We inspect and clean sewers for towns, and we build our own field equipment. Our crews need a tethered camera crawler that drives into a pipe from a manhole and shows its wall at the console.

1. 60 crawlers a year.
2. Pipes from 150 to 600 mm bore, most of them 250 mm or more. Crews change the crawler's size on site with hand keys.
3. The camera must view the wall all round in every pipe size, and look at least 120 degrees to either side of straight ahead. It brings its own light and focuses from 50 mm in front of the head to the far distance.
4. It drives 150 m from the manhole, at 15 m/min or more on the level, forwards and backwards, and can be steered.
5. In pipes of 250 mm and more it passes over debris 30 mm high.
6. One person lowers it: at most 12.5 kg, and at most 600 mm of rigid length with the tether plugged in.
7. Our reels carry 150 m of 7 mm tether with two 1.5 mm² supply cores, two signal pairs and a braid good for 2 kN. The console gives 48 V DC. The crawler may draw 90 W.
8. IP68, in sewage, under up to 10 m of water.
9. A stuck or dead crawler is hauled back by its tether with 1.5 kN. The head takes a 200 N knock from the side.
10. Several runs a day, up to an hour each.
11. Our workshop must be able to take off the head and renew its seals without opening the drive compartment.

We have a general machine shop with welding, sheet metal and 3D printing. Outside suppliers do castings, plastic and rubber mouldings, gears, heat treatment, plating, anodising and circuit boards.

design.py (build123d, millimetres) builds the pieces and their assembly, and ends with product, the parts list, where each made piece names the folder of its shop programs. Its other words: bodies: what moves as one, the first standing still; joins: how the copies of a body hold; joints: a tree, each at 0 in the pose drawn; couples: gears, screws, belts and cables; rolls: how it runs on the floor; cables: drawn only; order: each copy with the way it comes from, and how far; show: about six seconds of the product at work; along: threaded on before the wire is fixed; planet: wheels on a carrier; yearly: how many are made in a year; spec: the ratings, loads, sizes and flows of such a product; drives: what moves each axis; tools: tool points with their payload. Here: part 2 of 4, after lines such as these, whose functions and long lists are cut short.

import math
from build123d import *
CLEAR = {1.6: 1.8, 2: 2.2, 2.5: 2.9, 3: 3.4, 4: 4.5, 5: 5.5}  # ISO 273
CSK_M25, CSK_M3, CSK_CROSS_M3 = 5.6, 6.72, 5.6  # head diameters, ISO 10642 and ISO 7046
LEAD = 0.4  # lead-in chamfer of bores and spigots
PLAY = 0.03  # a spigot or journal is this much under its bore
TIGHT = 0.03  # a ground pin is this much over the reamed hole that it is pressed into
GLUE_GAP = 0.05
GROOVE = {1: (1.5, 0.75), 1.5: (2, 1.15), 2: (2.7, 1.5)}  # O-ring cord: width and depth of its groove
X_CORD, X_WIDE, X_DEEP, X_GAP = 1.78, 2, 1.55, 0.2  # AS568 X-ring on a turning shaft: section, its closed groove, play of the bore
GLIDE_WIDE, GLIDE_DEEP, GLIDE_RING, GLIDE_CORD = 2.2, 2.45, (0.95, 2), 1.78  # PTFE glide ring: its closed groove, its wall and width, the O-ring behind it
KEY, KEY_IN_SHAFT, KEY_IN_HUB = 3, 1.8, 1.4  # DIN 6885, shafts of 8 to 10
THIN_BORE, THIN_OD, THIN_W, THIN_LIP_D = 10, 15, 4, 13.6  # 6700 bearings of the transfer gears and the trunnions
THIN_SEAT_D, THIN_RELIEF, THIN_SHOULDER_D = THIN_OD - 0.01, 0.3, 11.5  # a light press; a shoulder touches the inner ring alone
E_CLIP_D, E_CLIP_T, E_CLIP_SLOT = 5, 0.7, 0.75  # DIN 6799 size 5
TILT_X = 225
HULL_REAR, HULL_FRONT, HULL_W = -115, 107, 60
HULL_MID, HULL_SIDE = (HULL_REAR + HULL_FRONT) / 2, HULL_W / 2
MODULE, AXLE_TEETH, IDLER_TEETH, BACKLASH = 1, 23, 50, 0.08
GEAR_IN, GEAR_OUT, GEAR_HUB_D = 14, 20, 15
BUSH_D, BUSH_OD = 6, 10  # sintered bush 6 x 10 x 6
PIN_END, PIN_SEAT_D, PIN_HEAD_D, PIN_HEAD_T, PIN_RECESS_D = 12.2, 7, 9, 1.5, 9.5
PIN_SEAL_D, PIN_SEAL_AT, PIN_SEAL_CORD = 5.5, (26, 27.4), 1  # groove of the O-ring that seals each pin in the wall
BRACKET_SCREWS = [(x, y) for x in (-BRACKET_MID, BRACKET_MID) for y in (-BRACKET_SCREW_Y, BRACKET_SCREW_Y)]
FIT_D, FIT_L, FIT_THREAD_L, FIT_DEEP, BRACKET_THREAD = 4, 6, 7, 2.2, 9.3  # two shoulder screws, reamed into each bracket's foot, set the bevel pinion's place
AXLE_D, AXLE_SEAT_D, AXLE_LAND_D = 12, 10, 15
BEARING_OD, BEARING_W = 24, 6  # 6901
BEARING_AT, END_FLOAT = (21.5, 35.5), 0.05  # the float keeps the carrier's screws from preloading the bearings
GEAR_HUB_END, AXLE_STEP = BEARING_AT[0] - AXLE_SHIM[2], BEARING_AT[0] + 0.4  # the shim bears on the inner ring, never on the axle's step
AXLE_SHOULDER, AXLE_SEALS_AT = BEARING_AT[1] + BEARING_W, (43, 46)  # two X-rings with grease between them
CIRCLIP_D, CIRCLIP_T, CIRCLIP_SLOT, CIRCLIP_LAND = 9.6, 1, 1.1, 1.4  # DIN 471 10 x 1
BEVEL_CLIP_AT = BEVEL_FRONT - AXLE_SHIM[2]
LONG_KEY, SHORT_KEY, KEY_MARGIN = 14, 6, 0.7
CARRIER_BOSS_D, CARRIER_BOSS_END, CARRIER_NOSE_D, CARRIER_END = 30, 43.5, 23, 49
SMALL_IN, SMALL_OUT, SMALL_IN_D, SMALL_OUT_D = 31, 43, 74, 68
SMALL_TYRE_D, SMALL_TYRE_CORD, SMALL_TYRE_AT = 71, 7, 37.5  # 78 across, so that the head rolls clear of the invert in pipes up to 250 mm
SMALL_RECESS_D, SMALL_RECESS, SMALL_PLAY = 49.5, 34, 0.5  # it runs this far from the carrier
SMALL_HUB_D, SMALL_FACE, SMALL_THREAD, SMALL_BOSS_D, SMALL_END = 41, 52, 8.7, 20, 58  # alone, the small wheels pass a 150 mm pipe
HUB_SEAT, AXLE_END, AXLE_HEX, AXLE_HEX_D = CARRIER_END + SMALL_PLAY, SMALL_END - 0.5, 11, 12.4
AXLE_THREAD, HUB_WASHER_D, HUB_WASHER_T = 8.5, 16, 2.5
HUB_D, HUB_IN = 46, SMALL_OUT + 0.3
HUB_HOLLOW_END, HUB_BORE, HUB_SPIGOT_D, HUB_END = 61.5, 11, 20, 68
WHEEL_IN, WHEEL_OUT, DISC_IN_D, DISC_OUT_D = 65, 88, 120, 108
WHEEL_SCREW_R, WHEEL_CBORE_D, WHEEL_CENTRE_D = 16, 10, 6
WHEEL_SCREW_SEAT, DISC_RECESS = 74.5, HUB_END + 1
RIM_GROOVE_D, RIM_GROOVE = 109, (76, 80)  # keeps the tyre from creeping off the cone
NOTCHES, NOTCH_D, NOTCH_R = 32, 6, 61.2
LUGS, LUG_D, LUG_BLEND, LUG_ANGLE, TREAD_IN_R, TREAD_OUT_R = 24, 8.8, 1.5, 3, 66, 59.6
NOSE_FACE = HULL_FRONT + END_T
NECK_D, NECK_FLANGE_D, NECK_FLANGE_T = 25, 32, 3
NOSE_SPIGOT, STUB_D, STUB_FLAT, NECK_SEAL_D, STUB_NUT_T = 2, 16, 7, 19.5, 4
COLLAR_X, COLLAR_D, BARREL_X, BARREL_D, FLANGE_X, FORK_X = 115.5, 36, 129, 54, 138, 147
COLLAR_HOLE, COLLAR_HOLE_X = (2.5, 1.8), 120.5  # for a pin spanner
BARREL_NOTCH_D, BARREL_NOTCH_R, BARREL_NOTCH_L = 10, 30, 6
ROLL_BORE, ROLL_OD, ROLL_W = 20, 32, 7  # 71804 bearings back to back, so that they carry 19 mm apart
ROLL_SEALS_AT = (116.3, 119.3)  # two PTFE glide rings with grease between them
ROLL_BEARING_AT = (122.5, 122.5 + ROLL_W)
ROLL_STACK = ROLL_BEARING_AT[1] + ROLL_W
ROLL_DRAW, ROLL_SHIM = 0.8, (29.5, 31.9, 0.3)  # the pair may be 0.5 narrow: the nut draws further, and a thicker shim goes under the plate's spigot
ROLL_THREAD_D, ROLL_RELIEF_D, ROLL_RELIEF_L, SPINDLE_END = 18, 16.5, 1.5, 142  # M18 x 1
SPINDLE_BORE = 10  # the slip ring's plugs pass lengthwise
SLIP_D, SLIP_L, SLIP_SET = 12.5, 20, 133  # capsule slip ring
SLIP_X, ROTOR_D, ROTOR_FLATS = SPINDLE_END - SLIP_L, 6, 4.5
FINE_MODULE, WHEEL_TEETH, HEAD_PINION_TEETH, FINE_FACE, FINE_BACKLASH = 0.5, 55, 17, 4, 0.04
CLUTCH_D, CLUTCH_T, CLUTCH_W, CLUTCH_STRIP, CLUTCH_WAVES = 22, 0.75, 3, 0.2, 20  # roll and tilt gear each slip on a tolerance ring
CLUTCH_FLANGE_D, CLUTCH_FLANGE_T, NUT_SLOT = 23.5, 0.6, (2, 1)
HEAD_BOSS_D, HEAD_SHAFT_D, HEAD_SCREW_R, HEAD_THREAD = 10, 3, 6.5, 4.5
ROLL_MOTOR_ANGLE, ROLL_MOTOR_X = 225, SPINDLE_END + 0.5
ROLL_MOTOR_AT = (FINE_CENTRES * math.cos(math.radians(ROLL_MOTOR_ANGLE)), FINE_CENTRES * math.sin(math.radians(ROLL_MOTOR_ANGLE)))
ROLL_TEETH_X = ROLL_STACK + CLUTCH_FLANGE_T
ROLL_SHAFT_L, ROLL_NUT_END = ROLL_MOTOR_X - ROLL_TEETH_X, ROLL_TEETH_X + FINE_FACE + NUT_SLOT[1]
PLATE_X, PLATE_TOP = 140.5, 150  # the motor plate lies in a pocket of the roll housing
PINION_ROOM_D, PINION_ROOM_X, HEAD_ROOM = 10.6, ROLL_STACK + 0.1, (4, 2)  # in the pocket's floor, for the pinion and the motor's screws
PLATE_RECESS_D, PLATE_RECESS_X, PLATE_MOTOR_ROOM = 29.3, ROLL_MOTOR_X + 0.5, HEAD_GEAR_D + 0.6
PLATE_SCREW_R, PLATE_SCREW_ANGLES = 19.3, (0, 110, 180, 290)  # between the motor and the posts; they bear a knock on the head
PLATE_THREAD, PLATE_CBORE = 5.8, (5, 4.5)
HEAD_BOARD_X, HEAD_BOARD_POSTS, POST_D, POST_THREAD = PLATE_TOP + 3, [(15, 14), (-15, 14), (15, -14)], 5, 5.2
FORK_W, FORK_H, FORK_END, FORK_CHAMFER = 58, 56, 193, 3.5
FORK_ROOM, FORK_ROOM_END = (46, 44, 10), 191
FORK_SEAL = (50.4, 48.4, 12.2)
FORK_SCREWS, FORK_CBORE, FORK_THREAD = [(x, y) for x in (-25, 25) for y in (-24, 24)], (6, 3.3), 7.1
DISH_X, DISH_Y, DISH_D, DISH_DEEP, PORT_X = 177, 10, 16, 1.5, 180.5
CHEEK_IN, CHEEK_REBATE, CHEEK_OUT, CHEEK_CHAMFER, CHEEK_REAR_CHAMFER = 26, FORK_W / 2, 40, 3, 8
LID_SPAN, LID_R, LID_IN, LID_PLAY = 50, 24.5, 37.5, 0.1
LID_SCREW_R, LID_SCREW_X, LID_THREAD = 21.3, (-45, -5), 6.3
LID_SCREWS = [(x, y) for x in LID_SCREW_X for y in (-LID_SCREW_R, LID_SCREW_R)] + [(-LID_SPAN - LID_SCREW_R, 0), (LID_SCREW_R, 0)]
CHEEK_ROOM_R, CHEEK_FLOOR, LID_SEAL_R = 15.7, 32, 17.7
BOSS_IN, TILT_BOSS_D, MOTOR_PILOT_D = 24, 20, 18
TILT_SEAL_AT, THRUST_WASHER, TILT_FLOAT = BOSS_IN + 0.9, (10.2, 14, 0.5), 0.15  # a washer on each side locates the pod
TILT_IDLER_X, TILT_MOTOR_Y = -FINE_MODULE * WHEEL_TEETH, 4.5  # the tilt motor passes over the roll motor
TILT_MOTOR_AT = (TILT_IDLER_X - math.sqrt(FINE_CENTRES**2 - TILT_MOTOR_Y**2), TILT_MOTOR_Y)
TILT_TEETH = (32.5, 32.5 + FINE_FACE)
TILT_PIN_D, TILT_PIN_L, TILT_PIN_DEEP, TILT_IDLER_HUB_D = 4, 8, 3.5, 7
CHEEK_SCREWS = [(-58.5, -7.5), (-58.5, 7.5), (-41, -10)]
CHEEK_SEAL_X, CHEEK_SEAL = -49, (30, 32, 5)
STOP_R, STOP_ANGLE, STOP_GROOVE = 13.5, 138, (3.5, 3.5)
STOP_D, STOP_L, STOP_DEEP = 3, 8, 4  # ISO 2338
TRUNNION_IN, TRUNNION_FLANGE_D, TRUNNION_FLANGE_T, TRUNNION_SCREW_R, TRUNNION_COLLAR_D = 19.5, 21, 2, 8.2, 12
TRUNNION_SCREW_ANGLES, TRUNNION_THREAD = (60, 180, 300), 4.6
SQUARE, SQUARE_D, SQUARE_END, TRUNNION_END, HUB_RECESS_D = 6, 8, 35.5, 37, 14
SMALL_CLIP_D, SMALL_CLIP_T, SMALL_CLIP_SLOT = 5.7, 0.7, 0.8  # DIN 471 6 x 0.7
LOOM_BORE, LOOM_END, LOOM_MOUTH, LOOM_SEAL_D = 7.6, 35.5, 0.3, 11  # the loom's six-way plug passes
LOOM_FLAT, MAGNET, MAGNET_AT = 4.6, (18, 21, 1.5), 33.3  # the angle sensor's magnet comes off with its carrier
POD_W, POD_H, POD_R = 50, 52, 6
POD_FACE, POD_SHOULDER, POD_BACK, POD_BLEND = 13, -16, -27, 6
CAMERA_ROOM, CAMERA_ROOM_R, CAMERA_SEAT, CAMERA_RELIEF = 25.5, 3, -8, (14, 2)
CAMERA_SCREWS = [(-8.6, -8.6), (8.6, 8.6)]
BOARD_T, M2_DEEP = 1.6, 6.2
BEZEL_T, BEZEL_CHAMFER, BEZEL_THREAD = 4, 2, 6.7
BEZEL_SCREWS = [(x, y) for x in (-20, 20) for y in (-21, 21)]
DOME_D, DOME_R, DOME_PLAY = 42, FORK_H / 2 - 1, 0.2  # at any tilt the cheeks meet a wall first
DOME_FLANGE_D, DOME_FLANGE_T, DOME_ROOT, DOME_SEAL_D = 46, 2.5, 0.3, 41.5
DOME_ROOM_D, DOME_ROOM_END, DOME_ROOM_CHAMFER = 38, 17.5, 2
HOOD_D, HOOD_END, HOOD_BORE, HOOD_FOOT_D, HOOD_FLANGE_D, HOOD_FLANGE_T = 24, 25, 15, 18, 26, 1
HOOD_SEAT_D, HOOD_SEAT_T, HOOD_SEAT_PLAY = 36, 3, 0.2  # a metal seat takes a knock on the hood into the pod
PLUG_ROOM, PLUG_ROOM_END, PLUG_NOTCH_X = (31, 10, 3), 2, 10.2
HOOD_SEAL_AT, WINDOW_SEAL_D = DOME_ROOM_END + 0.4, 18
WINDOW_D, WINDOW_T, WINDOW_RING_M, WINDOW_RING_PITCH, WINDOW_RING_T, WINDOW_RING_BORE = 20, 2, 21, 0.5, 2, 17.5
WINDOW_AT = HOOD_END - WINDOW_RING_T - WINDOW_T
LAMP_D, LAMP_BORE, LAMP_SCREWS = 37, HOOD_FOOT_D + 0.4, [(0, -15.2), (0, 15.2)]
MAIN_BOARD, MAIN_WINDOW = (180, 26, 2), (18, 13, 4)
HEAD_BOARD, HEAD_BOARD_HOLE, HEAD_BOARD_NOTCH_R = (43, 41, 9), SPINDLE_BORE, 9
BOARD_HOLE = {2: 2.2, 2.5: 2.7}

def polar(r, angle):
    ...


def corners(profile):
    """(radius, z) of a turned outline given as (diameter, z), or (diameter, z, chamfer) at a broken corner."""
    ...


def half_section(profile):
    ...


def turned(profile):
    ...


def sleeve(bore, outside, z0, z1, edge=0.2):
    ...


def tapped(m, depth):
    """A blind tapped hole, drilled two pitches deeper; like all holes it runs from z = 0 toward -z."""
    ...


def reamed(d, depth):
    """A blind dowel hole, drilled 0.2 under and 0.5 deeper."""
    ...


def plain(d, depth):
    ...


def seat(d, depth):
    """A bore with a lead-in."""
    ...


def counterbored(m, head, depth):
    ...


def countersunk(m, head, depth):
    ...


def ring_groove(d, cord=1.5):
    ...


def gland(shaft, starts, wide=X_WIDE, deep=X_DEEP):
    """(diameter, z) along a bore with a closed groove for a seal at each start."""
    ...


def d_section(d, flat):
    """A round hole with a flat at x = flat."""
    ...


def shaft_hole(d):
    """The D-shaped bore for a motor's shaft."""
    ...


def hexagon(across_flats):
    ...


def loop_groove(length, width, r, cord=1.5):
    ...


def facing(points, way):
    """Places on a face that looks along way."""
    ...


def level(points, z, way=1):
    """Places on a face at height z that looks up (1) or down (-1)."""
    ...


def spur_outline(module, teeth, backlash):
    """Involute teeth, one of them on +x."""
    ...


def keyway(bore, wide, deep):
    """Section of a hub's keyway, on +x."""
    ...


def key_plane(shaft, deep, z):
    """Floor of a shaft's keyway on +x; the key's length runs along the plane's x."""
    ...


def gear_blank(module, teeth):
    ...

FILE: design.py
def axle_profile(gear_face):
    """gear_face: where the innermost gear ends and the circlip begins."""
    seat_d, groove = AXLE_SEAT_D - 0.02, gear_face - CIRCLIP_SLOT
    return [
        (0, groove - CIRCLIP_LAND), (seat_d, groove - CIRCLIP_LAND, LEAD), (seat_d, groove), (CIRCLIP_D, groove), (CIRCLIP_D, gear_face), (seat_d, gear_face),
        (seat_d, AXLE_STEP), (AXLE_D, AXLE_STEP, 0.3), (AXLE_D, AXLE_SHOULDER), (AXLE_LAND_D, AXLE_SHOULDER, 0.6), (AXLE_LAND_D, HUB_SEAT, 0.2),
        (AXLE_HEX_D, HUB_SEAT), (AXLE_HEX_D, AXLE_END, 1), (0, AXLE_END),
    ]


gear_key_at = lambda length: BEARING_AT[0] - KEY_MARGIN - length / 2


def axle(gear_face, key):
    with BuildPart() as shaft:
        revolve(half_section(axle_profile(gear_face)), Axis.Z)
        with BuildSketch(key_plane(AXLE_SEAT_D, KEY_IN_SHAFT, gear_key_at(key))):
            SlotOverall(key, KEY)
        extrude(amount=KEY, mode=Mode.SUBTRACT)
        with BuildSketch(Plane.XY.offset(HUB_SEAT)):  # the hexagon drives the small wheel
            Circle(AXLE_LAND_D / 2)
            add(hexagon(AXLE_HEX - PLAY), mode=Mode.SUBTRACT)
        extrude(amount=AXLE_END - HUB_SEAT, mode=Mode.SUBTRACT)
        with Locations((0, 0, AXLE_END)):
            add(tapped(5, AXLE_THREAD), mode=Mode.SUBTRACT)
    return shaft.part


def make_drive_axle():
    return axle(BEVEL_CLIP_AT, LONG_KEY)


def make_stub_axle():
    return axle(GEAR_IN, SHORT_KEY)


AXLE_SPACER = sleeve(AXLE_D + 0.1, AXLE_LAND_D, BEARING_AT[0] + BEARING_W, BEARING_AT[1])


def make_axle_spacer():
    with BuildPart() as spacer:
        revolve(half_section(AXLE_SPACER), Axis.Z)
    return spacer.part


AXLE_GEAR = [
    (AXLE_SEAT_D, GEAR_IN, 0.2), (gear_blank(MODULE, AXLE_TEETH), GEAR_IN), (gear_blank(MODULE, AXLE_TEETH), GEAR_OUT),
    (GEAR_HUB_D, GEAR_OUT), (GEAR_HUB_D, GEAR_HUB_END), (AXLE_SEAT_D, GEAR_HUB_END, 0.3),
]


def make_axle_gear():
    with BuildPart() as gear:
        revolve(half_section(AXLE_GEAR), Axis.Z)
        extrude(spur_outline(MODULE, AXLE_TEETH, BACKLASH), amount=HULL_SIDE, dir=(0, 0, 1), mode=Mode.INTERSECT)
        extrude(keyway(AXLE_SEAT_D, KEY, KEY_IN_HUB), amount=HULL_SIDE, mode=Mode.SUBTRACT)
    return gear.part


IDLER = [(BUSH_OD, GEAR_IN, 0.3), (gear_blank(MODULE, IDLER_TEETH), GEAR_IN), (gear_blank(MODULE, IDLER_TEETH), GEAR_OUT), (BUSH_OD, GEAR_OUT, 0.3)]


def make_idler():
    with BuildPart() as gear:
        revolve(half_section(IDLER), Axis.Z)
        extrude(spur_outline(MODULE, IDLER_TEETH, BACKLASH), amount=HULL_SIDE, dir=(0, 0, 1), mode=Mode.INTERSECT)
    return gear.part


PIN_GROOVE = GEAR_IN - 0.1 - E_CLIP_SLOT
IDLER_PIN = [
    (0, PIN_END), (BUSH_D - PLAY, PIN_END, 0.3), (BUSH_D - PLAY, PIN_GROOVE), (E_CLIP_D, PIN_GROOVE), (E_CLIP_D, PIN_GROOVE + E_CLIP_SLOT),
    (BUSH_D - PLAY, PIN_GROOVE + E_CLIP_SLOT), (BUSH_D - PLAY, GEAR_OUT + 0.1), (PIN_SEAT_D + TIGHT, GEAR_OUT + 0.1, 0.2),
    (PIN_SEAT_D + TIGHT, PIN_SEAL_AT[0]), (PIN_SEAL_D, PIN_SEAL_AT[0]), (PIN_SEAL_D, PIN_SEAL_AT[1]), (PIN_SEAT_D + TIGHT, PIN_SEAL_AT[1]),
    (PIN_SEAT_D + TIGHT, HULL_SIDE - PIN_HEAD_T), (PIN_HEAD_D, HULL_SIDE - PIN_HEAD_T), (PIN_HEAD_D, HULL_SIDE - 0.1, 0.3), (0, HULL_SIDE - 0.1),
]


def make_idler_pin():
    with BuildPart() as pin:
        revolve(half_section(IDLER_PIN), Axis.Z)
    return pin.part


# ================================================================ wheels
WHEEL_SCREWS = [(-WHEEL_SCREW_R, 0), (WHEEL_SCREW_R, 0)]
SMALL_BORE = AXLE_HEX - 0.2  # before it is broached
SMALL_WHEEL = [
    (SMALL_RECESS_D, SMALL_IN), (SMALL_IN_D, SMALL_IN, 0.5), (SMALL_IN_D, SMALL_TYRE_AT), (SMALL_OUT_D, SMALL_TYRE_AT), (SMALL_OUT_D, SMALL_OUT, 0.5),
    (SMALL_HUB_D - PLAY, SMALL_OUT), (SMALL_HUB_D - PLAY, SMALL_FACE, LEAD), (SMALL_BOSS_D, SMALL_FACE), (SMALL_BOSS_D, SMALL_END, 0.5), (SMALL_BORE, SMALL_END),
    (SMALL_BORE, HUB_SEAT, LEAD), (CARRIER_NOSE_D + 2 * SMALL_PLAY, HUB_SEAT), (CARRIER_NOSE_D + 2 * SMALL_PLAY, CARRIER_BOSS_END + SMALL_PLAY),
    (CARRIER_BOSS_D + 2 * SMALL_PLAY, CARRIER_BOSS_END + SMALL_PLAY), (CARRIER_BOSS_D + 2 * SMALL_PLAY, SMALL_RECESS), (SMALL_RECESS_D, SMALL_RECESS),
]


def make_small_wheel():
    """It stays on the axle; spacer hub and large wheel are screwed on to it."""
    with BuildPart() as wheel:
        revolve(half_section(SMALL_WHEEL), Axis.Z)
        with BuildSketch(Plane.XZ):  # round groove for the tyre
            with Locations((SMALL_TYRE_D / 2 + SMALL_TYRE_CORD / 2, SMALL_TYRE_AT)):
                SlotCenterToCenter(SMALL_TYRE_CORD, SMALL_TYRE_CORD)
        revolve(axis=Axis.Z, mode=Mode.SUBTRACT)
        extrude(hexagon(AXLE_HEX), amount=SMALL_END, mode=Mode.SUBTRACT)
        with Locations(*level(WHEEL_SCREWS, SMALL_FACE)):
            add(tapped(5, SMALL_THREAD), mode=Mode.SUBTRACT)
    return wheel.part


SPACER_HUB = [
    (SMALL_HUB_D, HUB_IN, LEAD), (HUB_D, HUB_IN, 0.3), (HUB_D, WHEEL_IN, LEAD), (HUB_SPIGOT_D - PLAY, WHEEL_IN), (HUB_SPIGOT_D - PLAY, HUB_END, LEAD),
    (HUB_BORE, HUB_END), (HUB_BORE, HUB_HOLLOW_END), (SMALL_BOSS_D + 1, HUB_HOLLOW_END), (SMALL_BOSS_D + 1, SMALL_FACE, LEAD), (SMALL_HUB_D, SMALL_FACE),
]


def make_spacer_hub():
    with BuildPart() as hub:
        revolve(half_section(SPACER_HUB), Axis.Z)
        with Locations(*level(WHEEL_SCREWS, WHEEL_IN)):
            add(plain(CLEAR[5], WHEEL_IN - SMALL_FACE), mode=Mode.SUBTRACT)
    return hub.part


HUB_WASHER = sleeve(CLEAR[5], HUB_WASHER_D, SMALL_END, SMALL_END + HUB_WASHER_T)


def make_hub_washer():  # bridges the small wheel's hexagon
    with BuildPart() as washer:
        revolve(half_section(HUB_WASHER), Axis.Z)
    return washer.part


rim_at = lambda z: (DISC_IN_D + (DISC_OUT_D - DISC_IN_D) * (z - WHEEL_IN) / (WHEEL_OUT - WHEEL_IN), z)
RIM = [rim_at(WHEEL_IN), rim_at(RIM_GROOVE[0]), *[(RIM_GROOVE_D, z) for z in RIM_GROOVE], rim_at(RIM_GROOVE[1]), rim_at(WHEEL_OUT)]
DISC = [(HUB_SPIGOT_D, WHEEL_IN, LEAD), *RIM, (WHEEL_CENTRE_D, WHEEL_OUT, 0.3), (WHEEL_CENTRE_D, DISC_RECESS), (HUB_SPIGOT_D, DISC_RECESS)]


def make_wheel_disc():
    with BuildPart() as disc:
        revolve(half_section(DISC), Axis.Z)
        with Locations(*level(WHEEL_SCREWS, WHEEL_OUT)):
            add(counterbored(5, (WHEEL_CBORE_D, WHEEL_OUT - WHEEL_SCREW_SEAT), WHEEL_OUT - WHEEL_IN), mode=Mode.SUBTRACT)
            add(seat(WHEEL_CBORE_D, 1), mode=Mode.SUBTRACT)
        with BuildSketch(Plane.XY.offset(WHEEL_IN)):  # notches that key the rubber; they run out on the cone
            with PolarLocations(NOTCH_R, NOTCHES, 180 / NOTCHES):
                Circle(NOTCH_D / 2)
        extrude(amount=WHEEL_OUT - WHEEL_IN, mode=Mode.SUBTRACT)
    return disc.part


def tread():
    """The tyre's outside: a cone with round lugs across it."""
    with BuildPart() as part:
        with Locations((0, 0, WHEEL_IN)):
            Cone(TREAD_IN_R, TREAD_OUT_R, WHEEL_OUT - WHEEL_IN, align=(Align.CENTER, Align.CENTER, Align.MIN))
        with BuildPart(mode=Mode.PRIVATE) as lug:
            for r, z in ((TREAD_IN_R, WHEEL_IN), (TREAD_OUT_R, WHEEL_OUT)):
                with BuildSketch(Plane((r, 0, z), x_dir=(-1, 0, 0), z_dir=(0, 0, 1))):
                    Circle(LUG_D / 2)
            loft()
            fillet(lug.faces().sort_by(Axis.Z)[-1].edges(), LUG_BLEND)
        with PolarLocations(0, LUGS, LUG_ANGLE):
            add(lug.part)
    return part.part


def make_tyre():
    with BuildPart() as tyre:
        add(tread())
        with BuildPart(mode=Mode.SUBTRACT):
            revolve(half_section([(0, WHEEL_IN), *RIM, (0, WHEEL_OUT)]), Axis.Z)
            with BuildSketch(Plane.XY.offset(WHEEL_IN)):
                with PolarLocations(NOTCH_R, NOTCHES, 180 / NOTCHES):
                    Circle(NOTCH_D / 2)
            extrude(amount=WHEEL_OUT - WHEEL_IN, mode=Mode.SUBTRACT)
    return tyre.part


# ================================================================ roll joint
STUB_END, NECK_START = HULL_FRONT - NOSE_SPIGOT - STUB_NUT_T, NOSE_FACE + NECK_FLANGE_T
STUB_RELIEF_D, STUB_RELIEF = 14.5, (HULL_FRONT - NOSE_SPIGOT, HULL_FRONT)
ROLL_RELIEF = (ROLL_STACK - ROLL_DRAW, ROLL_STACK - ROLL_DRAW + ROLL_RELIEF_L)
SPINDLE = [
    (SPINDLE_BORE, STUB_END, LEAD), (STUB_D, STUB_END, 0.6), (STUB_D, STUB_RELIEF[0]), (STUB_RELIEF_D, STUB_RELIEF[0]), (STUB_RELIEF_D, STUB_RELIEF[1]),
    (STUB_D - PLAY, STUB_RELIEF[1]), (STUB_D - PLAY, NOSE_FACE), (NECK_FLANGE_D, NOSE_FACE), (NECK_FLANGE_D, NECK_START, 0.3),
    (NECK_D, NECK_START), (NECK_D, ROLL_BEARING_AT[0], 0.6), (ROLL_BORE, ROLL_BEARING_AT[0]),
    (ROLL_BORE, ROLL_RELIEF[0], 0.3), *[(ROLL_RELIEF_D, z) for z in ROLL_RELIEF], (ROLL_THREAD_D, ROLL_RELIEF[1]), (ROLL_THREAD_D, SPINDLE_END, 0.6),
    (SLIP_D, SPINDLE_END, 0.3), (SLIP_D, SLIP_X), (SPINDLE_BORE, SLIP_X),
]


def make_roll_spindle():
    """Fixed in the nose; the head turns on it. Only its flange shows."""
    with BuildPart() as spindle:
        revolve(half_section(SPINDLE), Axis.Z)
        with Locations((0, PLAY - STUB_FLAT, NOSE_FACE)):
            Box(STUB_D, STUB_D, NOSE_FACE - STUB_END, align=(Align.CENTER, Align.MAX, Align.MAX), mode=Mode.SUBTRACT)
        with Locations(*facing([(ROLL_BORE / 2, 0, SLIP_SET)], (1, 0, 0))):
            add(plain(3, ROLL_BORE / 2), mode=Mode.SUBTRACT)
    return spindle.part


FINE_BLANK, CLUTCH_SEAT_D, CLUTCH_GROOVE_D, CLUTCH_GROOVE = gear_blank(FINE_MODULE, WHEEL_TEETH), CLUTCH_D - PLAY, CLUTCH_D - 2 * CLUTCH_T, CLUTCH_W + 0.1
ROLL_NUT = [
    (ROLL_THREAD_D, ROLL_STACK), (CLUTCH_FLANGE_D, ROLL_STACK), (CLUTCH_FLANGE_D, ROLL_TEETH_X), (CLUTCH_GROOVE_D, ROLL_TEETH_X), (CLUTCH_GROOVE_D, ROLL_TEETH_X + CLUTCH_GROOVE),
    (CLUTCH_SEAT_D, ROLL_TEETH_X + CLUTCH_GROOVE), (CLUTCH_SEAT_D, ROLL_NUT_END, LEAD), (ROLL_THREAD_D, ROLL_NUT_END),
]


def make_roll_nut():  # clamps the bearings' inner rings, and is the hub of the roll gear's clutch
    with BuildPart() as nut:
        revolve(half_section(ROLL_NUT), Axis.Z)
        with Locations((0, 0, ROLL_NUT_END)):  # for the tube spanner
            with PolarLocations(0, 2, 0, 180):
                Box(CLUTCH_FLANGE_D, NUT_SLOT[0], 2 * NUT_SLOT[1], mode=Mode.SUBTRACT)
    return nut.part


CLUTCH_GEAR = [(CLUTCH_D, 0, 0.3), (FINE_BLANK, 0), (FINE_BLANK, FINE_FACE), (CLUTCH_D, FINE_FACE)]


def clutch_gear():
    """A toothed ring; its chamfered side goes first on to the tolerance ring."""
    with BuildPart() as gear:
        revolve(half_section(CLUTCH_GEAR), Axis.Z)
        extrude(spur_outline(FINE_MODULE, WHEEL_TEETH, FINE_BACKLASH), amount=FINE_FACE, dir=(0, 0, 1), mode=Mode.INTERSECT)
    return gear.part


def make_roll_gear():
    return clutch_gear()


def make_head_pinion():  # driven by the shaft's flat and bonded on it
    with BuildPart() as pinion:
        extrude(spur_outline(FINE_MODULE, HEAD_PINION_TEETH, FINE_BACKLASH), amount=FINE_FACE, dir=(0, 0, 1))
        extrude(shaft_hole(HEAD_SHAFT_D), amount=FINE_FACE, mode=Mode.SUBTRACT)
    return pinion.part


HOUSING_BAR_D, HOUSING_MOUTH_D = 82, FORK_ROOM[1] - 1
ROLL_HOUSING = [
    (NECK_D + X_GAP, COLLAR_X, 0.3), (COLLAR_D, COLLAR_X, 1.2), (COLLAR_D, BARREL_X), (BARREL_D, BARREL_X, 1), (BARREL_D, FLANGE_X), (HOUSING_BAR_D, FLANGE_X), (HOUSING_BAR_D, FORK_X),
    (HOUSING_MOUTH_D, FORK_X), (HOUSING_MOUTH_D, PLATE_X), (ROLL_OD, PLATE_X, LEAD), (ROLL_OD, ROLL_BEARING_AT[0]), (NECK_D + X_GAP, ROLL_BEARING_AT[0]),
    *gland(NECK_D, ROLL_SEALS_AT, GLIDE_WIDE, GLIDE_DEEP)[::-1],
]
FLANGE_W = FORK_W - 0.1  # the cheeks bear on the fork block alone

BARREL_NOTCHES = [(-BARREL_NOTCH_R, 0), (BARREL_NOTCH_R, 0)]
SEAM = 0.5  # chamfer where the housing's flange meets the fork block
PLATE_SCREWS = [polar(PLATE_SCREW_R, angle) for angle in PLATE_SCREW_ANGLES]


def make_roll_housing():
    with BuildPart() as housing:
        revolve(half_section(ROLL_HOUSING), Axis.Z)
        Box(FLANGE_W, FORK_H, 4 * FORK_X, mode=Mode.INTERSECT)
        chamfer(housing.faces().sort_by(Axis.Z)[-1].outer_wire().edges(), SEAM)
        with Locations(*level(FORK_SCREWS, FLANGE_X, -1)):
            add(counterbored(3, FORK_CBORE, FORK_X - FLANGE_X), mode=Mode.SUBTRACT)
        with Locations(*level(BARREL_NOTCHES, BARREL_X, -1)):
            add(plain(BARREL_NOTCH_D, BARREL_NOTCH_L), mode=Mode.SUBTRACT)
        for side in (1, -1):
            with Locations(*facing([(side * COLLAR_D / 2, 0, COLLAR_HOLE_X)], (side, 0, 0))):
                add(plain(*COLLAR_HOLE), mode=Mode.SUBTRACT)
        with BuildSketch(Plane.XY.offset(PLATE_X)):  # pocket of the motor plate
            RectangleRounded(*FORK_ROOM)
        extrude(amount=FORK_X - PLATE_X, mode=Mode.SUBTRACT)
        with BuildSketch(Plane.XY.offset(PLATE_X)):
            with Locations(ROLL_MOTOR_AT):
                SlotCenterToCenter(2 * HEAD_SCREW_R, HEAD_ROOM[0], rotation=ROLL_MOTOR_ANGLE + 90)
        extrude(amount=-HEAD_ROOM[1], mode=Mode.SUBTRACT)
        with Locations(*level([ROLL_MOTOR_AT], PLATE_X)):
            add(plain(PINION_ROOM_D, PLATE_X - PINION_ROOM_X), mode=Mode.SUBTRACT)
        with Locations(*level(PLATE_SCREWS, PLATE_X)):
            add(tapped(2.5, PLATE_THREAD), mode=Mode.SUBTRACT)
    return housing.part


ROLL_MOTOR_SCREWS = [tuple(c + o for c, o in zip(ROLL_MOTOR_AT, polar(HEAD_SCREW_R, ROLL_MOTOR_ANGLE + a))) for a in (-90, 90)]
PLATE_OUTLINE = (FORK_ROOM[0] - 0.1, FORK_ROOM[1] - 0.1, FORK_ROOM[2])
ROTOR_SLOT = (2 * ROTOR_D, ROTOR_FLATS + 0.2)  # long enough to pass the rotor's plug
SPIGOT_X = ROLL_STACK + ROLL_SHIM[2]


def motor_notch(width):
    """Room for the roll motor, open toward the corner."""
    with BuildSketch() as sketch:
        with Locations(Location(ROLL_MOTOR_AT, ROLL_MOTOR_ANGLE) * Pos(width / 2, 0)):
            SlotCenterToCenter(width, width)
    return sketch.sketch


def make_roll_motor_plate():  # clamps the bearings' outer rings, carries the roll motor and the head board, and pilots the fork block
    with BuildPart() as plate:
        with BuildSketch(Plane.XY.offset(PLATE_X)):
            RectangleRounded(*PLATE_OUTLINE)
        extrude(amount=PLATE_TOP - PLATE_X)
        chamfer(plate.edges().group_by(Axis.Z)[-1], LEAD)
        with BuildSketch(Plane.XY.offset(PLATE_TOP)):
            with Locations(*HEAD_BOARD_POSTS):
                Circle(POST_D / 2)
        extrude(amount=HEAD_BOARD_X - PLATE_TOP)
        add(turned([(0, SPIGOT_X), (ROLL_OD - PLAY, SPIGOT_X, 0.3), (ROLL_OD - PLAY, PLATE_X), (0, PLATE_X)]))
        with Locations((0, 0, PLATE_RECESS_X)):  # room for the roll gear and its nut
            add(plain(PLATE_RECESS_D, PLATE_RECESS_X - SPIGOT_X), mode=Mode.SUBTRACT)
        extrude(Plane.XY.offset(ROLL_MOTOR_X) * motor_notch(PLATE_MOTOR_ROOM), amount=PLATE_TOP - ROLL_MOTOR_X, mode=Mode.SUBTRACT)
        with BuildSketch(Plane.XY.offset(SPIGOT_X)):
            SlotOverall(*ROTOR_SLOT)  # turns the slip ring's rotor
            with Locations(ROLL_MOTOR_AT):
                Circle(HEAD_BOSS_D / 2)
            with Locations(*ROLL_MOTOR_SCREWS):
                Circle(CLEAR[1.6] / 2)
        extrude(amount=PLATE_TOP - SPIGOT_X, mode=Mode.SUBTRACT)
        with Locations(*level(PLATE_SCREWS, PLATE_TOP)):
            add(counterbored(2.5, PLATE_CBORE, PLATE_TOP - PLATE_X), mode=Mode.SUBTRACT)
        with Locations(*level(HEAD_BOARD_POSTS, HEAD_BOARD_X)):
            add(tapped(2, POST_THREAD), mode=Mode.SUBTRACT)
    return plate.part


# ================================================================ fork
def on_fork_side(points, side):
    """Points of a cheek's outline, on the left (1) or right (-1) face of the fork block."""
    return [(side * FORK_W / 2, -side * y, TILT_X + x) for x, y in points]


def make_fork_block():
    """About the roll axis, with x across the fork and y upward."""
    wall = (FORK_W - FORK_ROOM[0]) / 2
    with BuildPart() as block:
        with BuildSketch(Plane.XY.offset(FORK_X)):
            Rectangle(FORK_W, FORK_H)
        extrude(amount=FORK_END - FORK_X)
        chamfer(block.edges().group_by(Axis.Z)[-1].filter_by(Axis.X), FORK_CHAMFER)
        with BuildSketch(Plane.XY.offset(FORK_X)):  # room for both motors and the head board
            RectangleRounded(*FORK_ROOM)
        extrude(amount=FORK_ROOM_END - FORK_X, mode=Mode.SUBTRACT)
        with Locations(*level([(0, 0)], FORK_X, -1)):
            add(loop_groove(*FORK_SEAL), mode=Mode.SUBTRACT)
        with Locations(*level(FORK_SCREWS, FORK_X, -1)):
            add(tapped(3, FORK_THREAD), mode=Mode.SUBTRACT)
        for side in (1, -1):
            with Locations(*facing(on_fork_side([TILT_MOTOR_AT], side), (side, 0, 0))):
                add(seat(MOTOR_PILOT_D, wall + 1), mode=Mode.SUBTRACT)
            with Locations(*facing(on_fork_side(CHEEK_SCREWS, side), (side, 0, 0))):
                add(plain(3, wall + 1), mode=Mode.SUBTRACT)
            with Locations(*facing(on_fork_side([(CHEEK_SEAL_X, 0)], side), (side, 0, 0))):
                add(loop_groove(*CHEEK_SEAL), mode=Mode.SUBTRACT)
            with Locations(*facing([(side * DISH_Y, FORK_H / 2, DISH_X)], (0, 1, 0))):
                add(seat(DISH_D, DISH_DEEP), mode=Mode.SUBTRACT)
            with Locations(*facing([(side * DISH_Y, FORK_H / 2, PORT_X)], (0, 1, 0))):
                add(plain(5, wall + 1), mode=Mode.SUBTRACT)
    return block.part


TILT_MOTOR_SCREWS = [(TILT_MOTOR_AT[0], TILT_MOTOR_AT[1] + y) for y in (-HEAD_SCREW_R, HEAD_SCREW_R)]
LID_SEAL = (LID_SPAN + 2 * LID_SEAL_R, 2 * LID_SEAL_R, LID_SEAL_R)
CHEEK_REAR, CHEEK_STEP = FLANGE_X - TILT_X, FORK_END - TILT_X + 0.05


def cheek_outline(rear):
    with BuildSketch() as sketch:
        Circle(FORK_H / 2)
        Rectangle(-rear, FORK_H, align=(Align.MAX, Align.CENTER))
    return sketch.sketch


def make_cheek():
    """The right cheek carries the tilt drive; turned over about the roll axis it is the left one, which carries the loom."""
    with BuildPart() as cheek:
        extrude(Plane.XY.offset(CHEEK_IN) * cheek_outline(CHEEK_REAR), amount=CHEEK_OUT - CHEEK_IN)
        rims = lambda k: [e for e in cheek.edges().group_by(Axis.Z)[k] if e.center().X > CHEEK_REAR + 1]
        chamfer(rims(-1) + rims(0), CHEEK_CHAMFER)
        with BuildSketch(Plane.XZ):  # rebate for the fork block, and the broad chamfer at the rear
            Polygon((CHEEK_REAR, 0), (CHEEK_STEP, 0), (CHEEK_STEP, CHEEK_REBATE), (CHEEK_REAR, CHEEK_REBATE), align=None)
            Polygon((CHEEK_REAR, CHEEK_OUT - CHEEK_REAR_CHAMFER), (CHEEK_REAR + CHEEK_REAR_CHAMFER, CHEEK_OUT), (CHEEK_REAR, CHEEK_OUT), align=None)
        extrude(amount=FORK_H, both=True, mode=Mode.SUBTRACT)
        for at, d, z in (((0, 0), TILT_BOSS_D, BOSS_IN), (TILT_MOTOR_AT, MOTOR_PILOT_D - PLAY, CHEEK_IN)):
            with Locations(at):
                add(turned([(0, z), (d, z, 0.3), (d, CHEEK_FLOOR), (0, CHEEK_FLOOR)]))
        for r, z in ((LID_R, LID_IN), (CHEEK_ROOM_R, CHEEK_FLOOR)):
            with BuildSketch(Plane.XY.offset(z)):
                with Locations((-LID_SPAN / 2, 0)):
                    SlotCenterToCenter(LID_SPAN, 2 * r)
            extrude(amount=CHEEK_OUT - z, mode=Mode.SUBTRACT)
        with Locations((-LID_SPAN / 2, 0, LID_IN)):
            add(loop_groove(*LID_SEAL), mode=Mode.SUBTRACT)
        with Locations(*level(LID_SCREWS, LID_IN)):
            add(tapped(3, LID_THREAD), mode=Mode.SUBTRACT)
        with Locations((0, 0, CHEEK_FLOOR)):
            add(seat(THIN_SEAT_D, THIN_W), mode=Mode.SUBTRACT)
            add(plain(THIN_LIP_D, THIN_W + THIN_RELIEF), mode=Mode.SUBTRACT)
        bore = THIN_BORE + X_GAP
        add(turned([(0, BOSS_IN), (bore, BOSS_IN), *gland(THIN_BORE, [TILT_SEAL_AT]), (bore, CHEEK_FLOOR), (0, CHEEK_FLOOR)]), mode=Mode.SUBTRACT)
        with Locations(*level([TILT_MOTOR_AT], CHEEK_FLOOR)):
            add(plain(HEAD_BOSS_D, CHEEK_FLOOR - CHEEK_IN), mode=Mode.SUBTRACT)
        with Locations(*level(TILT_MOTOR_SCREWS, CHEEK_FLOOR)):
            add(plain(CLEAR[1.6], CHEEK_FLOOR - CHEEK_IN), mode=Mode.SUBTRACT)
        with Locations(*level(CHEEK_SCREWS, CHEEK_FLOOR)):
            add(countersunk(3, CSK_M3, CHEEK_FLOOR - CHEEK_REBATE), mode=Mode.SUBTRACT)
        with Locations(*level([(TILT_IDLER_X, 0)], CHEEK_FLOOR)):
            add(reamed(TILT_PIN_D, TILT_PIN_DEEP), mode=Mode.SUBTRACT)
        with Locations(*level([(-STOP_R, 0)], CHEEK_IN, -1)):
            add(reamed(STOP_D, STOP_DEEP), mode=Mode.SUBTRACT)
    return cheek.part


def make_cheek_cover():
    with BuildPart() as lid:
        with BuildSketch(Plane.XY.offset(LID_IN)):
            with Locations((-LID_SPAN / 2, 0)):
                SlotCenterToCenter(LID_SPAN, 2 * (LID_R - LID_PLAY))
        extrude(amount=CHEEK_OUT - LID_IN)
        with Locations(*level(LID_SCREWS, CHEEK_OUT)):
            add(countersunk(3, CSK_CROSS_M3, CHEEK_OUT - LID_IN), mode=Mode.SUBTRACT)
    return lid.part


# ================================================================ tilt joint
TRUNNION_SCREWS = [polar(TRUNNION_SCREW_R, a) for a in TRUNNION_SCREW_ANGLES]
TILT_GEAR_AT, TRUNNION_SHOULDER = CHEEK_FLOOR + 0.2, BOSS_IN - THRUST_WASHER[2] - TILT_FLOAT
TRUNNION_ROOT = [
    (TRUNNION_FLANGE_D - PLAY, TRUNNION_IN, 0.3), (TRUNNION_FLANGE_D - PLAY, TRUNNION_IN + TRUNNION_FLANGE_T), (TRUNNION_COLLAR_D, TRUNNION_IN + TRUNNION_FLANGE_T),
    (TRUNNION_COLLAR_D, TRUNNION_SHOULDER), (THIN_BORE, TRUNNION_SHOULDER),
]
SMALL_CLIP_GROOVE, LOOM_GROOVE = (SQUARE_END, SQUARE_END + SMALL_CLIP_SLOT), (MAGNET_AT, MAGNET_AT + CIRCLIP_SLOT)
DRIVE_TRUNNION = [
    (0, TRUNNION_IN), *TRUNNION_ROOT, (THIN_BORE, TILT_GEAR_AT, 0.5), (SQUARE_D, TILT_GEAR_AT), (SQUARE_D, SQUARE_END), *[(SMALL_CLIP_D, z) for z in SMALL_CLIP_GROOVE],
    (SQUARE - PLAY, SMALL_CLIP_GROOVE[1]), (SQUARE - PLAY, TRUNNION_END, 0.2), (0, TRUNNION_END),
]
LOOM_TRUNNION = [
    (LOOM_BORE, TRUNNION_IN, LOOM_MOUTH), *TRUNNION_ROOT, (THIN_BORE, LOOM_GROOVE[0]), *[(CIRCLIP_D, z) for z in LOOM_GROOVE], (THIN_BORE, LOOM_GROOVE[1]),
    (THIN_BORE, LOOM_END, 0.3), (LOOM_BORE, LOOM_END, LOOM_MOUTH),
]


def make_drive_trunnion():
    with BuildPart() as trunnion:
        revolve(half_section(DRIVE_TRUNNION), Axis.Z)
        with BuildSketch(Plane.XY.offset(TILT_GEAR_AT)):
            Circle(THIN_BORE)
            Rectangle(SQUARE - PLAY, SQUARE - PLAY, mode=Mode.SUBTRACT)
        extrude(amount=TRUNNION_END, mode=Mode.SUBTRACT)
        with Locations(*level(TRUNNION_SCREWS, TRUNNION_IN + TRUNNION_FLANGE_T)):
            add(plain(CLEAR[2], TRUNNION_FLANGE_T), mode=Mode.SUBTRACT)
    return trunnion.part


def make_loom_trunnion():
    with BuildPart() as trunnion:
        revolve(half_section(LOOM_TRUNNION), Axis.Z)
        with Locations((LOOM_FLAT, 0, TILT_GEAR_AT)):  # sets and turns the magnet's carrier
            Box(THIN_BORE, THIN_BORE, LOOM_END, align=(Align.MIN, Align.CENTER, Align.MIN), mode=Mode.SUBTRACT)
        with Locations(*level(TRUNNION_SCREWS, TRUNNION_IN + TRUNNION_FLANGE_T)):
            add(plain(CLEAR[2], TRUNNION_FLANGE_T), mode=Mode.SUBTRACT)
    return trunnion.part


MAGNET_TOP = MAGNET_AT + MAGNET[2]
MAGNET_CARRIER = [
    (0, TILT_GEAR_AT), (THIN_SHOULDER_D, TILT_GEAR_AT), (THIN_SHOULDER_D, TILT_TEETH[0]), (MAGNET[1], TILT_TEETH[0]), (MAGNET[1], MAGNET_AT), (MAGNET[0] - GLUE_GAP, MAGNET_AT),
    (MAGNET[0] - GLUE_GAP, MAGNET_TOP), (MAGNET[0] - 1.2, MAGNET_TOP), (MAGNET[0] - 1.2, MAGNET_AT), (0, MAGNET_AT),
]
CARRIER_HOLE = (THIN_BORE + PLAY, LOOM_FLAT + PLAY / 2)


def make_magnet_carrier():
    """Its rim centres the magnet, and the circlip lies inside the rim."""
    with BuildPart() as carrier:
        revolve(half_section(MAGNET_CARRIER), Axis.Z)
        extrude(d_section(*CARRIER_HOLE), amount=CHEEK_OUT, mode=Mode.SUBTRACT)
    return carrier.part


TILT_HUB_GROOVE, TILT_HUB_END = (TILT_TEETH[1] - CLUTCH_GROOVE, TILT_TEETH[1]), TILT_TEETH[1] + CLUTCH_FLANGE_T
TILT_HUB = [
    (SQUARE, TILT_GEAR_AT), (THIN_SHOULDER_D, TILT_GEAR_AT), (THIN_SHOULDER_D, TILT_TEETH[0]), (CLUTCH_SEAT_D, TILT_TEETH[0], 0.3), (CLUTCH_SEAT_D, TILT_HUB_GROOVE[0]),
    *[(CLUTCH_GROOVE_D, z) for z in TILT_HUB_GROOVE], (CLUTCH_FLANGE_D, TILT_HUB_GROOVE[1]), (CLUTCH_FLANGE_D, TILT_HUB_END),
    (HUB_RECESS_D, TILT_HUB_END), (HUB_RECESS_D, SQUARE_END), (SQUARE, SQUARE_END),
]


def make_tilt_hub():
    """The hub of the tilt gear's clutch."""
    with BuildPart() as hub:
        revolve(half_section(TILT_HUB), Axis.Z)
        Box(SQUARE, SQUARE, 2 * CHEEK_OUT, mode=Mode.SUBTRACT)
    return hub.part


def make_tilt_gear():
    return clutch_gear()


TILT_IDLER = [
    (TILT_PIN_D + 0.05, CHEEK_FLOOR + 0.05, 0.2), (TILT_IDLER_HUB_D, CHEEK_FLOOR + 0.05), (TILT_IDLER_HUB_D, TILT_TEETH[0]), (FINE_BLANK, TILT_TEETH[0]), (FINE_BLANK, TILT_TEETH[1]),
    (TILT_IDLER_HUB_D, TILT_TEETH[1]), (TILT_IDLER_HUB_D, LID_IN - 0.15), (TILT_PIN_D + 0.05, LID_IN - 0.15),
]


def make_tilt_idler():
    with BuildPart() as gear:
        revolve(half_section(TILT_IDLER), Axis.Z)
        extrude(spur_outline(FINE_MODULE, WHEEL_TEETH, FINE_BACKLASH), amount=CHEEK_OUT, dir=(0, 0, 1), mode=Mode.INTERSECT)
    return gear.part


# ================================================================ camera pod: z along the line of sight, x across the fork, y downward
POD_SLOPE = POD_SHOULDER - POD_BACK
STOP_SWEEP = STOP_ANGLE - math.degrees((STOP_GROOVE[0] - STOP_D) / 2 / STOP_R)


def on_pod_side(points, side):
    return [(side * TRUNNION_IN, -side * y, x) for x, y in points]


def pod_side():
    """The back is cut away to swing past the fork block, and blends into top and bottom."""
    half = [(POD_H / 2 - POD_SLOPE, POD_BACK), (POD_H / 2, POD_SHOULDER), (POD_H / 2, POD_FACE)]
    with BuildSketch() as sketch:
        Polygon(*half, *[(-y, z) for y, z in half[::-1]], align=None)
        fillet(sketch.vertices().group_by(Axis.Y)[1], POD_BLEND)
    return sketch.sketch


def make_pod_housing():
    with BuildPart() as pod:
        with BuildSketch(Plane.XY.offset(POD_BACK)):
            RectangleRounded(POD_W, POD_H, POD_R)
        extrude(amount=POD_FACE - POD_BACK)
        extrude(Plane.YZ * pod_side(), amount=POD_W, both=True, mode=Mode.INTERSECT)
        with BuildSketch(Plane.XY.offset(CAMERA_SEAT)):  # room for the camera
            RectangleRounded(CAMERA_ROOM, CAMERA_ROOM, CAMERA_ROOM_R)
        extrude(amount=POD_FACE - CAMERA_SEAT, mode=Mode.SUBTRACT)
        with Locations((0, 0, CAMERA_SEAT)):
            add(plain(*CAMERA_RELIEF), mode=Mode.SUBTRACT)
        with Locations(*level(CAMERA_SCREWS, CAMERA_SEAT)):
            add(tapped(2.5, POST_THREAD), mode=Mode.SUBTRACT)
        with BuildSketch(Plane.XY.offset(PLUG_ROOM_END)):  # room for the lamp board's plugs
            RectangleRounded(*PLUG_ROOM)
        extrude(amount=POD_FACE - PLUG_ROOM_END, mode=Mode.SUBTRACT)
        with Locations(*level(LAMP_SCREWS, POD_FACE - HOOD_SEAT_T)):
            add(tapped(2, M2_DEEP), mode=Mode.SUBTRACT)
        with Locations((0, 0, POD_FACE)):
            add(seat(HOOD_SEAT_D, HOOD_SEAT_T), mode=Mode.SUBTRACT)
            add(ring_groove(DOME_SEAL_D), mode=Mode.SUBTRACT)
        with Locations(*level(BEZEL_SCREWS, POD_FACE)):
            add(tapped(2.5, BEZEL_THREAD), mode=Mode.SUBTRACT)
        for side in (1, -1):
            with Locations(*facing([(side * POD_W / 2, 0, 0)], (side, 0, 0))):
                add(seat(TRUNNION_FLANGE_D, POD_W / 2 - TRUNNION_IN), mode=Mode.SUBTRACT)
            with Locations(*facing(on_pod_side(TRUNNION_SCREWS, side), (side, 0, 0))):
                add(tapped(2, TRUNNION_THREAD), mode=Mode.SUBTRACT)
        with Locations(*facing([(-TRUNNION_IN, 0, 0)], (-1, 0, 0))):
            add(plain(LOOM_BORE, TRUNNION_IN), mode=Mode.SUBTRACT)
            add(ring_groove(LOOM_SEAL_D), mode=Mode.SUBTRACT)
        with BuildSketch(Plane((POD_W / 2, 0, 0), x_dir=(0, 0, -1), z_dir=(1, 0, 0))):  # track of the stop pin
            with BuildLine(mode=Mode.PRIVATE) as track:
                CenterArc((0, 0), STOP_R, -STOP_SWEEP, 2 * STOP_SWEEP)
            SlotArc(track.wire(), STOP_GROOVE[0])
        extrude(amount=-STOP_GROOVE[1], mode=Mode.SUBTRACT)
    return pod.part


def make_pod_bezel():
    with BuildPart() as bezel:
        with BuildSketch(Plane.XY.offset(POD_FACE)):
            RectangleRounded(POD_W, POD_H, POD_R)
        extrude(amount=BEZEL_T)
        chamfer(bezel.edges().group_by(Axis.Z)[-1], BEZEL_CHAMFER)
        with Locations(*level([(0, 0)], POD_FACE, -1)):
            add(plain(DOME_FLANGE_D + DOME_PLAY, DOME_FLANGE_T), mode=Mode.SUBTRACT)
        with Locations(*level([(0, 0)], POD_FACE + DOME_FLANGE_T, -1)):  # its chamfer clears the root of the dome's flange
            add(seat(DOME_D + DOME_PLAY, BEZEL_T), mode=Mode.SUBTRACT)
        with Locations(*level(BEZEL_SCREWS, POD_FACE + BEZEL_T)):
            add(plain(CLEAR[2.5], BEZEL_T), mode=Mode.SUBTRACT)
    return bezel.part


DOME_LEDGE = POD_FACE + DOME_FLANGE_T
LIGHT_DOME = [
    (DOME_ROOM_D, POD_FACE), (DOME_D, POD_FACE), (DOME_D, HOOD_END), (HOOD_D + 0.1, HOOD_END), (HOOD_D + 0.1, DOME_ROOM_END, LEAD), (DOME_ROOM_D, DOME_ROOM_END, DOME_ROOM_CHAMFER),
]
DOME_FLANGE = [(DOME_D, POD_FACE), (DOME_FLANGE_D, POD_FACE), (DOME_FLANGE_D, DOME_LEDGE), (DOME_D, DOME_LEDGE)]


def make_light_dome():
    """A clear ring over the lamps; the bezel holds it on its O-ring by the flange."""
    with BuildPart() as dome:
        revolve(half_section(LIGHT_DOME), Axis.Z)
        Sphere(DOME_R, mode=Mode.INTERSECT)
        revolve(half_section(DOME_FLANGE), Axis.Z)
        fillet(dome.edges().filter_by_position(Axis.Z, DOME_LEDGE - 0.01, DOME_LEDGE + 0.01).filter_by(GeomType.CIRCLE).sort_by(SortBy.RADIUS)[-2], DOME_ROOT)
    return dome.part


PLUG_NOTCH = (2 * (HOOD_SEAT_D / 2 - PLUG_NOTCH_X), PLUG_ROOM[1], 2)


def make_hood_seat():  # bridges the camera's room; the hood stands on it, and the lamp board lies on it
    with BuildPart() as plate:
        with BuildSketch(Plane.XY.offset(POD_FACE)):
            Circle((HOOD_SEAT_D - HOOD_SEAT_PLAY) / 2)
            Circle(HOOD_BORE / 2, mode=Mode.SUBTRACT)
            with PolarLocations(HOOD_SEAT_D / 2, 2):  # for the lamp board's sockets
                RectangleRounded(*PLUG_NOTCH, mode=Mode.SUBTRACT)
            with Locations(*LAMP_SCREWS):
                Circle(CLEAR[2] / 2, mode=Mode.SUBTRACT)
        extrude(amount=-HOOD_SEAT_T)
    return plate.part


HOOD_FOOT = POD_FACE + 0.1  # a long hood must not lift the dome off its O-ring
HOOD_SEAL, HOOD_SEAL_D = (HOOD_SEAL_AT, HOOD_SEAL_AT + GROOVE[1.5][0]), HOOD_D + 0.1 - 2 * GROOVE[1.5][1]
WINDOW_SEAT_D, WINDOW_THREAD_END = WINDOW_RING_M - WINDOW_RING_PITCH, WINDOW_AT + 1.2
LENS_HOOD = [
    (HOOD_BORE, HOOD_FOOT, 0.3), (HOOD_FOOT_D, HOOD_FOOT, 0.2), (HOOD_FOOT_D, DOME_ROOM_END - HOOD_FLANGE_T), (HOOD_FLANGE_D, DOME_ROOM_END - HOOD_FLANGE_T), (HOOD_FLANGE_D, DOME_ROOM_END),
    (HOOD_D, DOME_ROOM_END), (HOOD_D, HOOD_SEAL[0]), *[(HOOD_SEAL_D, z) for z in HOOD_SEAL], (HOOD_D, HOOD_SEAL[1]), (HOOD_D, HOOD_END, LEAD),
    (WINDOW_SEAT_D, HOOD_END, LEAD), (WINDOW_SEAT_D, WINDOW_AT), (HOOD_BORE, WINDOW_AT),
]


def make_lens_hood():  # runs through the dome, so that no lamp shines on the window, and guards it with its rim
    with BuildPart() as hood:
        revolve(half_section(LENS_HOOD), Axis.Z)
        with Locations((0, 0, HOOD_END)):
            add(plain(WINDOW_RING_M, HOOD_END - WINDOW_THREAD_END), mode=Mode.SUBTRACT)
        with Locations((0, 0, WINDOW_AT)):
            add(ring_groove(WINDOW_SEAL_D, 1), mode=Mode.SUBTRACT)
    return hood.part


# ================================================================ boards
def make_main_board():
    with BuildPart() as board:
        with BuildSketch():
            RectangleRounded(*MAIN_BOARD)
            RectangleRounded(*MAIN_WINDOW, mode=Mode.SUBTRACT)  # the motors' leads come up here
            with Locations(*BRACKET_SCREWS):
                Circle(BOARD_HOLE[2.5] / 2, mode=Mode.SUBTRACT)
        extrude(amount=BOARD_T)
    return board.part


def make_head_board():
    with BuildPart() as board:
        with BuildSketch():
            RectangleRounded(*HEAD_BOARD)
            add(motor_notch(2 * HEAD_BOARD_NOTCH_R), mode=Mode.SUBTRACT)
            Circle(HEAD_BOARD_HOLE / 2, mode=Mode.SUBTRACT)
            with Locations(*HEAD_BOARD_POSTS):
                Circle(BOARD_HOLE[2] / 2, mode=Mode.SUBTRACT)
        extrude(amount=BOARD_T)
    return board.part


def make_lamp_board():
    with BuildPart() as board:
        with BuildSketch():
            Circle(LAMP_D / 2)
            Circle(LAMP_BORE / 2, mode=Mode.SUBTRACT)
            with Locations(*LAMP_SCREWS):
                Circle(BOARD_HOLE[2] / 2, mode=Mode.SUBTRACT)
        extrude(amount=BOARD_T)
    return board.part


# ================================================================ bought parts
def shank(d, length, top=0):
    return [(d, top), (d, -length, 0.12 * d), (0, -length)]


def hex_socket(across_flats, deep):
    with BuildPart() as key:
        extrude(hexagon(across_flats), amount=-deep)
    return key.part


def cross_recess(span, deep):
    with BuildPart() as cross:
        with BuildSketch(Plane.XZ, Plane.YZ):
            Polygon((-span / 2, 0), (-span / 8, -deep), (span / 8, -deep), (span / 2, 0), align=None)
        extrude(amount=span / 10, both=True)
    return cross.part


def make_cap_screw(d, length):  # ISO 4762
    head, key = {1.6: (3, 1.5), 2: (3.8, 1.5), 2.5: (4.5, 2), 3: (5.5, 2.5), 4: (7, 3), 5: (8.5, 4)}[d]
    with BuildPart() as screw:
        revolve(half_section([(0, d), (head, d, 0.1 * d), (head, 0), *shank(d, length)]), Axis.Z)
        with Locations((0, 0, d)):
            add(hex_socket(key, 0.55 * d), mode=Mode.SUBTRACT)
    return screw.part


def domed_head(d, length, head, rim, crown, high):
    with BuildSketch() as sketch:
        with BuildLine():
            Polyline((head / 2, rim), (head / 2, 0), *[(p[0], p[1]) for p in corners([(head, 0), *shank(d, length)])[1:]], (0, high), (crown / 2, high))
            RadiusArc((crown / 2, high), (head / 2, rim), head / 2)
        make_face()
    return Plane.XZ * sketch.sketch


def make_button_screw(d, length):  # ISO 7380
    high, key = 0.55 * d, {3: 2, 5: 3}[d]
    with BuildPart() as screw:
        revolve(domed_head(d, length, 1.9 * d, 0.15 * high, 1.25 * key, high), Axis.Z)
        with Locations((0, 0, high)):
            add(hex_socket(key, 0.6 * high), mode=Mode.SUBTRACT)
    return screw.part


def make_pan_screw(d, length):  # ISO 7045
    high = {2: 1.6, 2.5: 2.1}[d]
    with BuildPart() as screw:
        revolve(domed_head(d, length, 2 * d, 0.42 * high, 1.2 * d, high), Axis.Z)
        with Locations((0, 0, high)):
            add(cross_recess(1.15 * d, 0.6 * high), mode=Mode.SUBTRACT)
    return screw.part


def make_countersunk_screw(d, length, head, key=None):  # ISO 10642 with a key, ISO 7046 with a cross recess
    with BuildPart() as screw:
        revolve(half_section([(0, 0), (head, 0), *shank(d, length, (d - head) / 2)]), Axis.Z)
        add(hex_socket(key, 0.65 * key) if key else cross_recess(3.2, 1.6), mode=Mode.SUBTRACT)
    return screw.part


def make_set_screw(d, length):  # ISO 4026
    with BuildPart() as screw:
        revolve(half_section([(0, 0), *shank(d, length)]), Axis.Z)
        add(hex_socket(d / 2, 1.17), mode=Mode.SUBTRACT)
    return screw.part


def make_shoulder_screw():
    """From under its head: grinding relief, shoulder (f9, as in ISO 7379), neck, thread."""
    shoulder = FIT_D - PLAY
    with BuildPart() as screw:
        revolve(half_section([
            (0, 3), (7, 3, 0.3), (7, 0), (FIT_D - 0.2, 0), (FIT_D - 0.2, -1), (shoulder, -1), (shoulder, -FIT_L, 0.1), (2.2, -FIT_L), (2.2, -FIT_L - 1.5), *shank(3, FIT_L + FIT_THREAD_L, -FIT_L - 1.5),
        ]), Axis.Z)
        with Locations((0, 0, 3)):
            add(hex_socket(2, 1.5), mode=Mode.SUBTRACT)
    return screw.part


def make_nut():  # ISO 4032 M3
    with BuildPart() as nut:
        revolve(half_section([(3, 0), (6.4, 0, 0.4), (6.4, 2.4, 0.4), (3, 2.4)]), Axis.Z)
        extrude(hexagon(5.5), amount=2.4, mode=Mode.INTERSECT)
    return nut.part


def make_ring(bore, outside, thick, edge=0.0):
    """Washers, bushes, bearing rings and ring magnets."""
    with BuildPart() as ring:
        revolve(half_section([p if edge else p[:2] for p in sleeve(bore, outside, 0, thick, edge)]), Axis.Z)
    return ring.part


def make_pin(d, length, edge):
    with BuildPart() as pin:
        revolve(half_section([(0, 0), (d, 0, edge), (d, length, edge), (0, length)]), Axis.Z)
    return pin.part


def make_key(wide, length):  # DIN 6885 A
    with BuildPart() as key:
        with BuildSketch():
            SlotOverall(length, wide)
        extrude(amount=wide)
    return key.part


def make_e_clip():  # DIN 6799, open toward -y
    with BuildPart() as clip:
        with BuildSketch():
            Circle(5.5)
            Circle(E_CLIP_D / 2, mode=Mode.SUBTRACT)
            Rectangle(4.1, 6, align=(Align.CENTER, Align.MAX), mode=Mode.SUBTRACT)
        extrude(amount=E_CLIP_T)
    return clip.part

def make_shaft_circlip(groove, thick, band, lug, eye):
    """DIN 471, as it sits in its groove; band: its width at the back, lug: the lugs' height, eye: the holes for the pliers."""
    with BuildPart() as ring:
        with BuildSketch():
            with Locations((0, 0.2 * band)):
                Circle(groove / 2 + 0.8 * band)
            with Locations(*[Rot(0, 0, a) * Pos(groove / 2 + lug / 2 - 0.2, 0) for a in (245, 295)]):
                RectangleRounded(lug, 2 * eye, 0.6 * eye)
                Circle(eye / 2, mode=Mode.SUBTRACT)
            Circle(groove / 2, mode=Mode.SUBTRACT)
            Rectangle(groove / 4, groove, align=(Align.CENTER, Align.MAX), mode=Mode.SUBTRACT)
        extrude(amount=thick)
    return ring.part


def make_tolerance_ring():
    """A slit band of spring steel with waves pressed into it, drawn a little into the hub and the gear that squeeze it."""
    with BuildPart() as ring:
        with BuildSketch():
            Circle(CLUTCH_GROOVE_D / 2 + CLUTCH_STRIP)
            with PolarLocations((CLUTCH_D + TIGHT) / 2 - CLUTCH_T, CLUTCH_WAVES, 180 / CLUTCH_WAVES):
                Circle(CLUTCH_T)
            Circle((CLUTCH_GROOVE_D - TIGHT) / 2, mode=Mode.SUBTRACT)
            Rectangle(CLUTCH_D, 1, align=(Align.MIN, Align.CENTER), mode=Mode.SUBTRACT)
        extrude(amount=CLUTCH_W)
    return ring.part
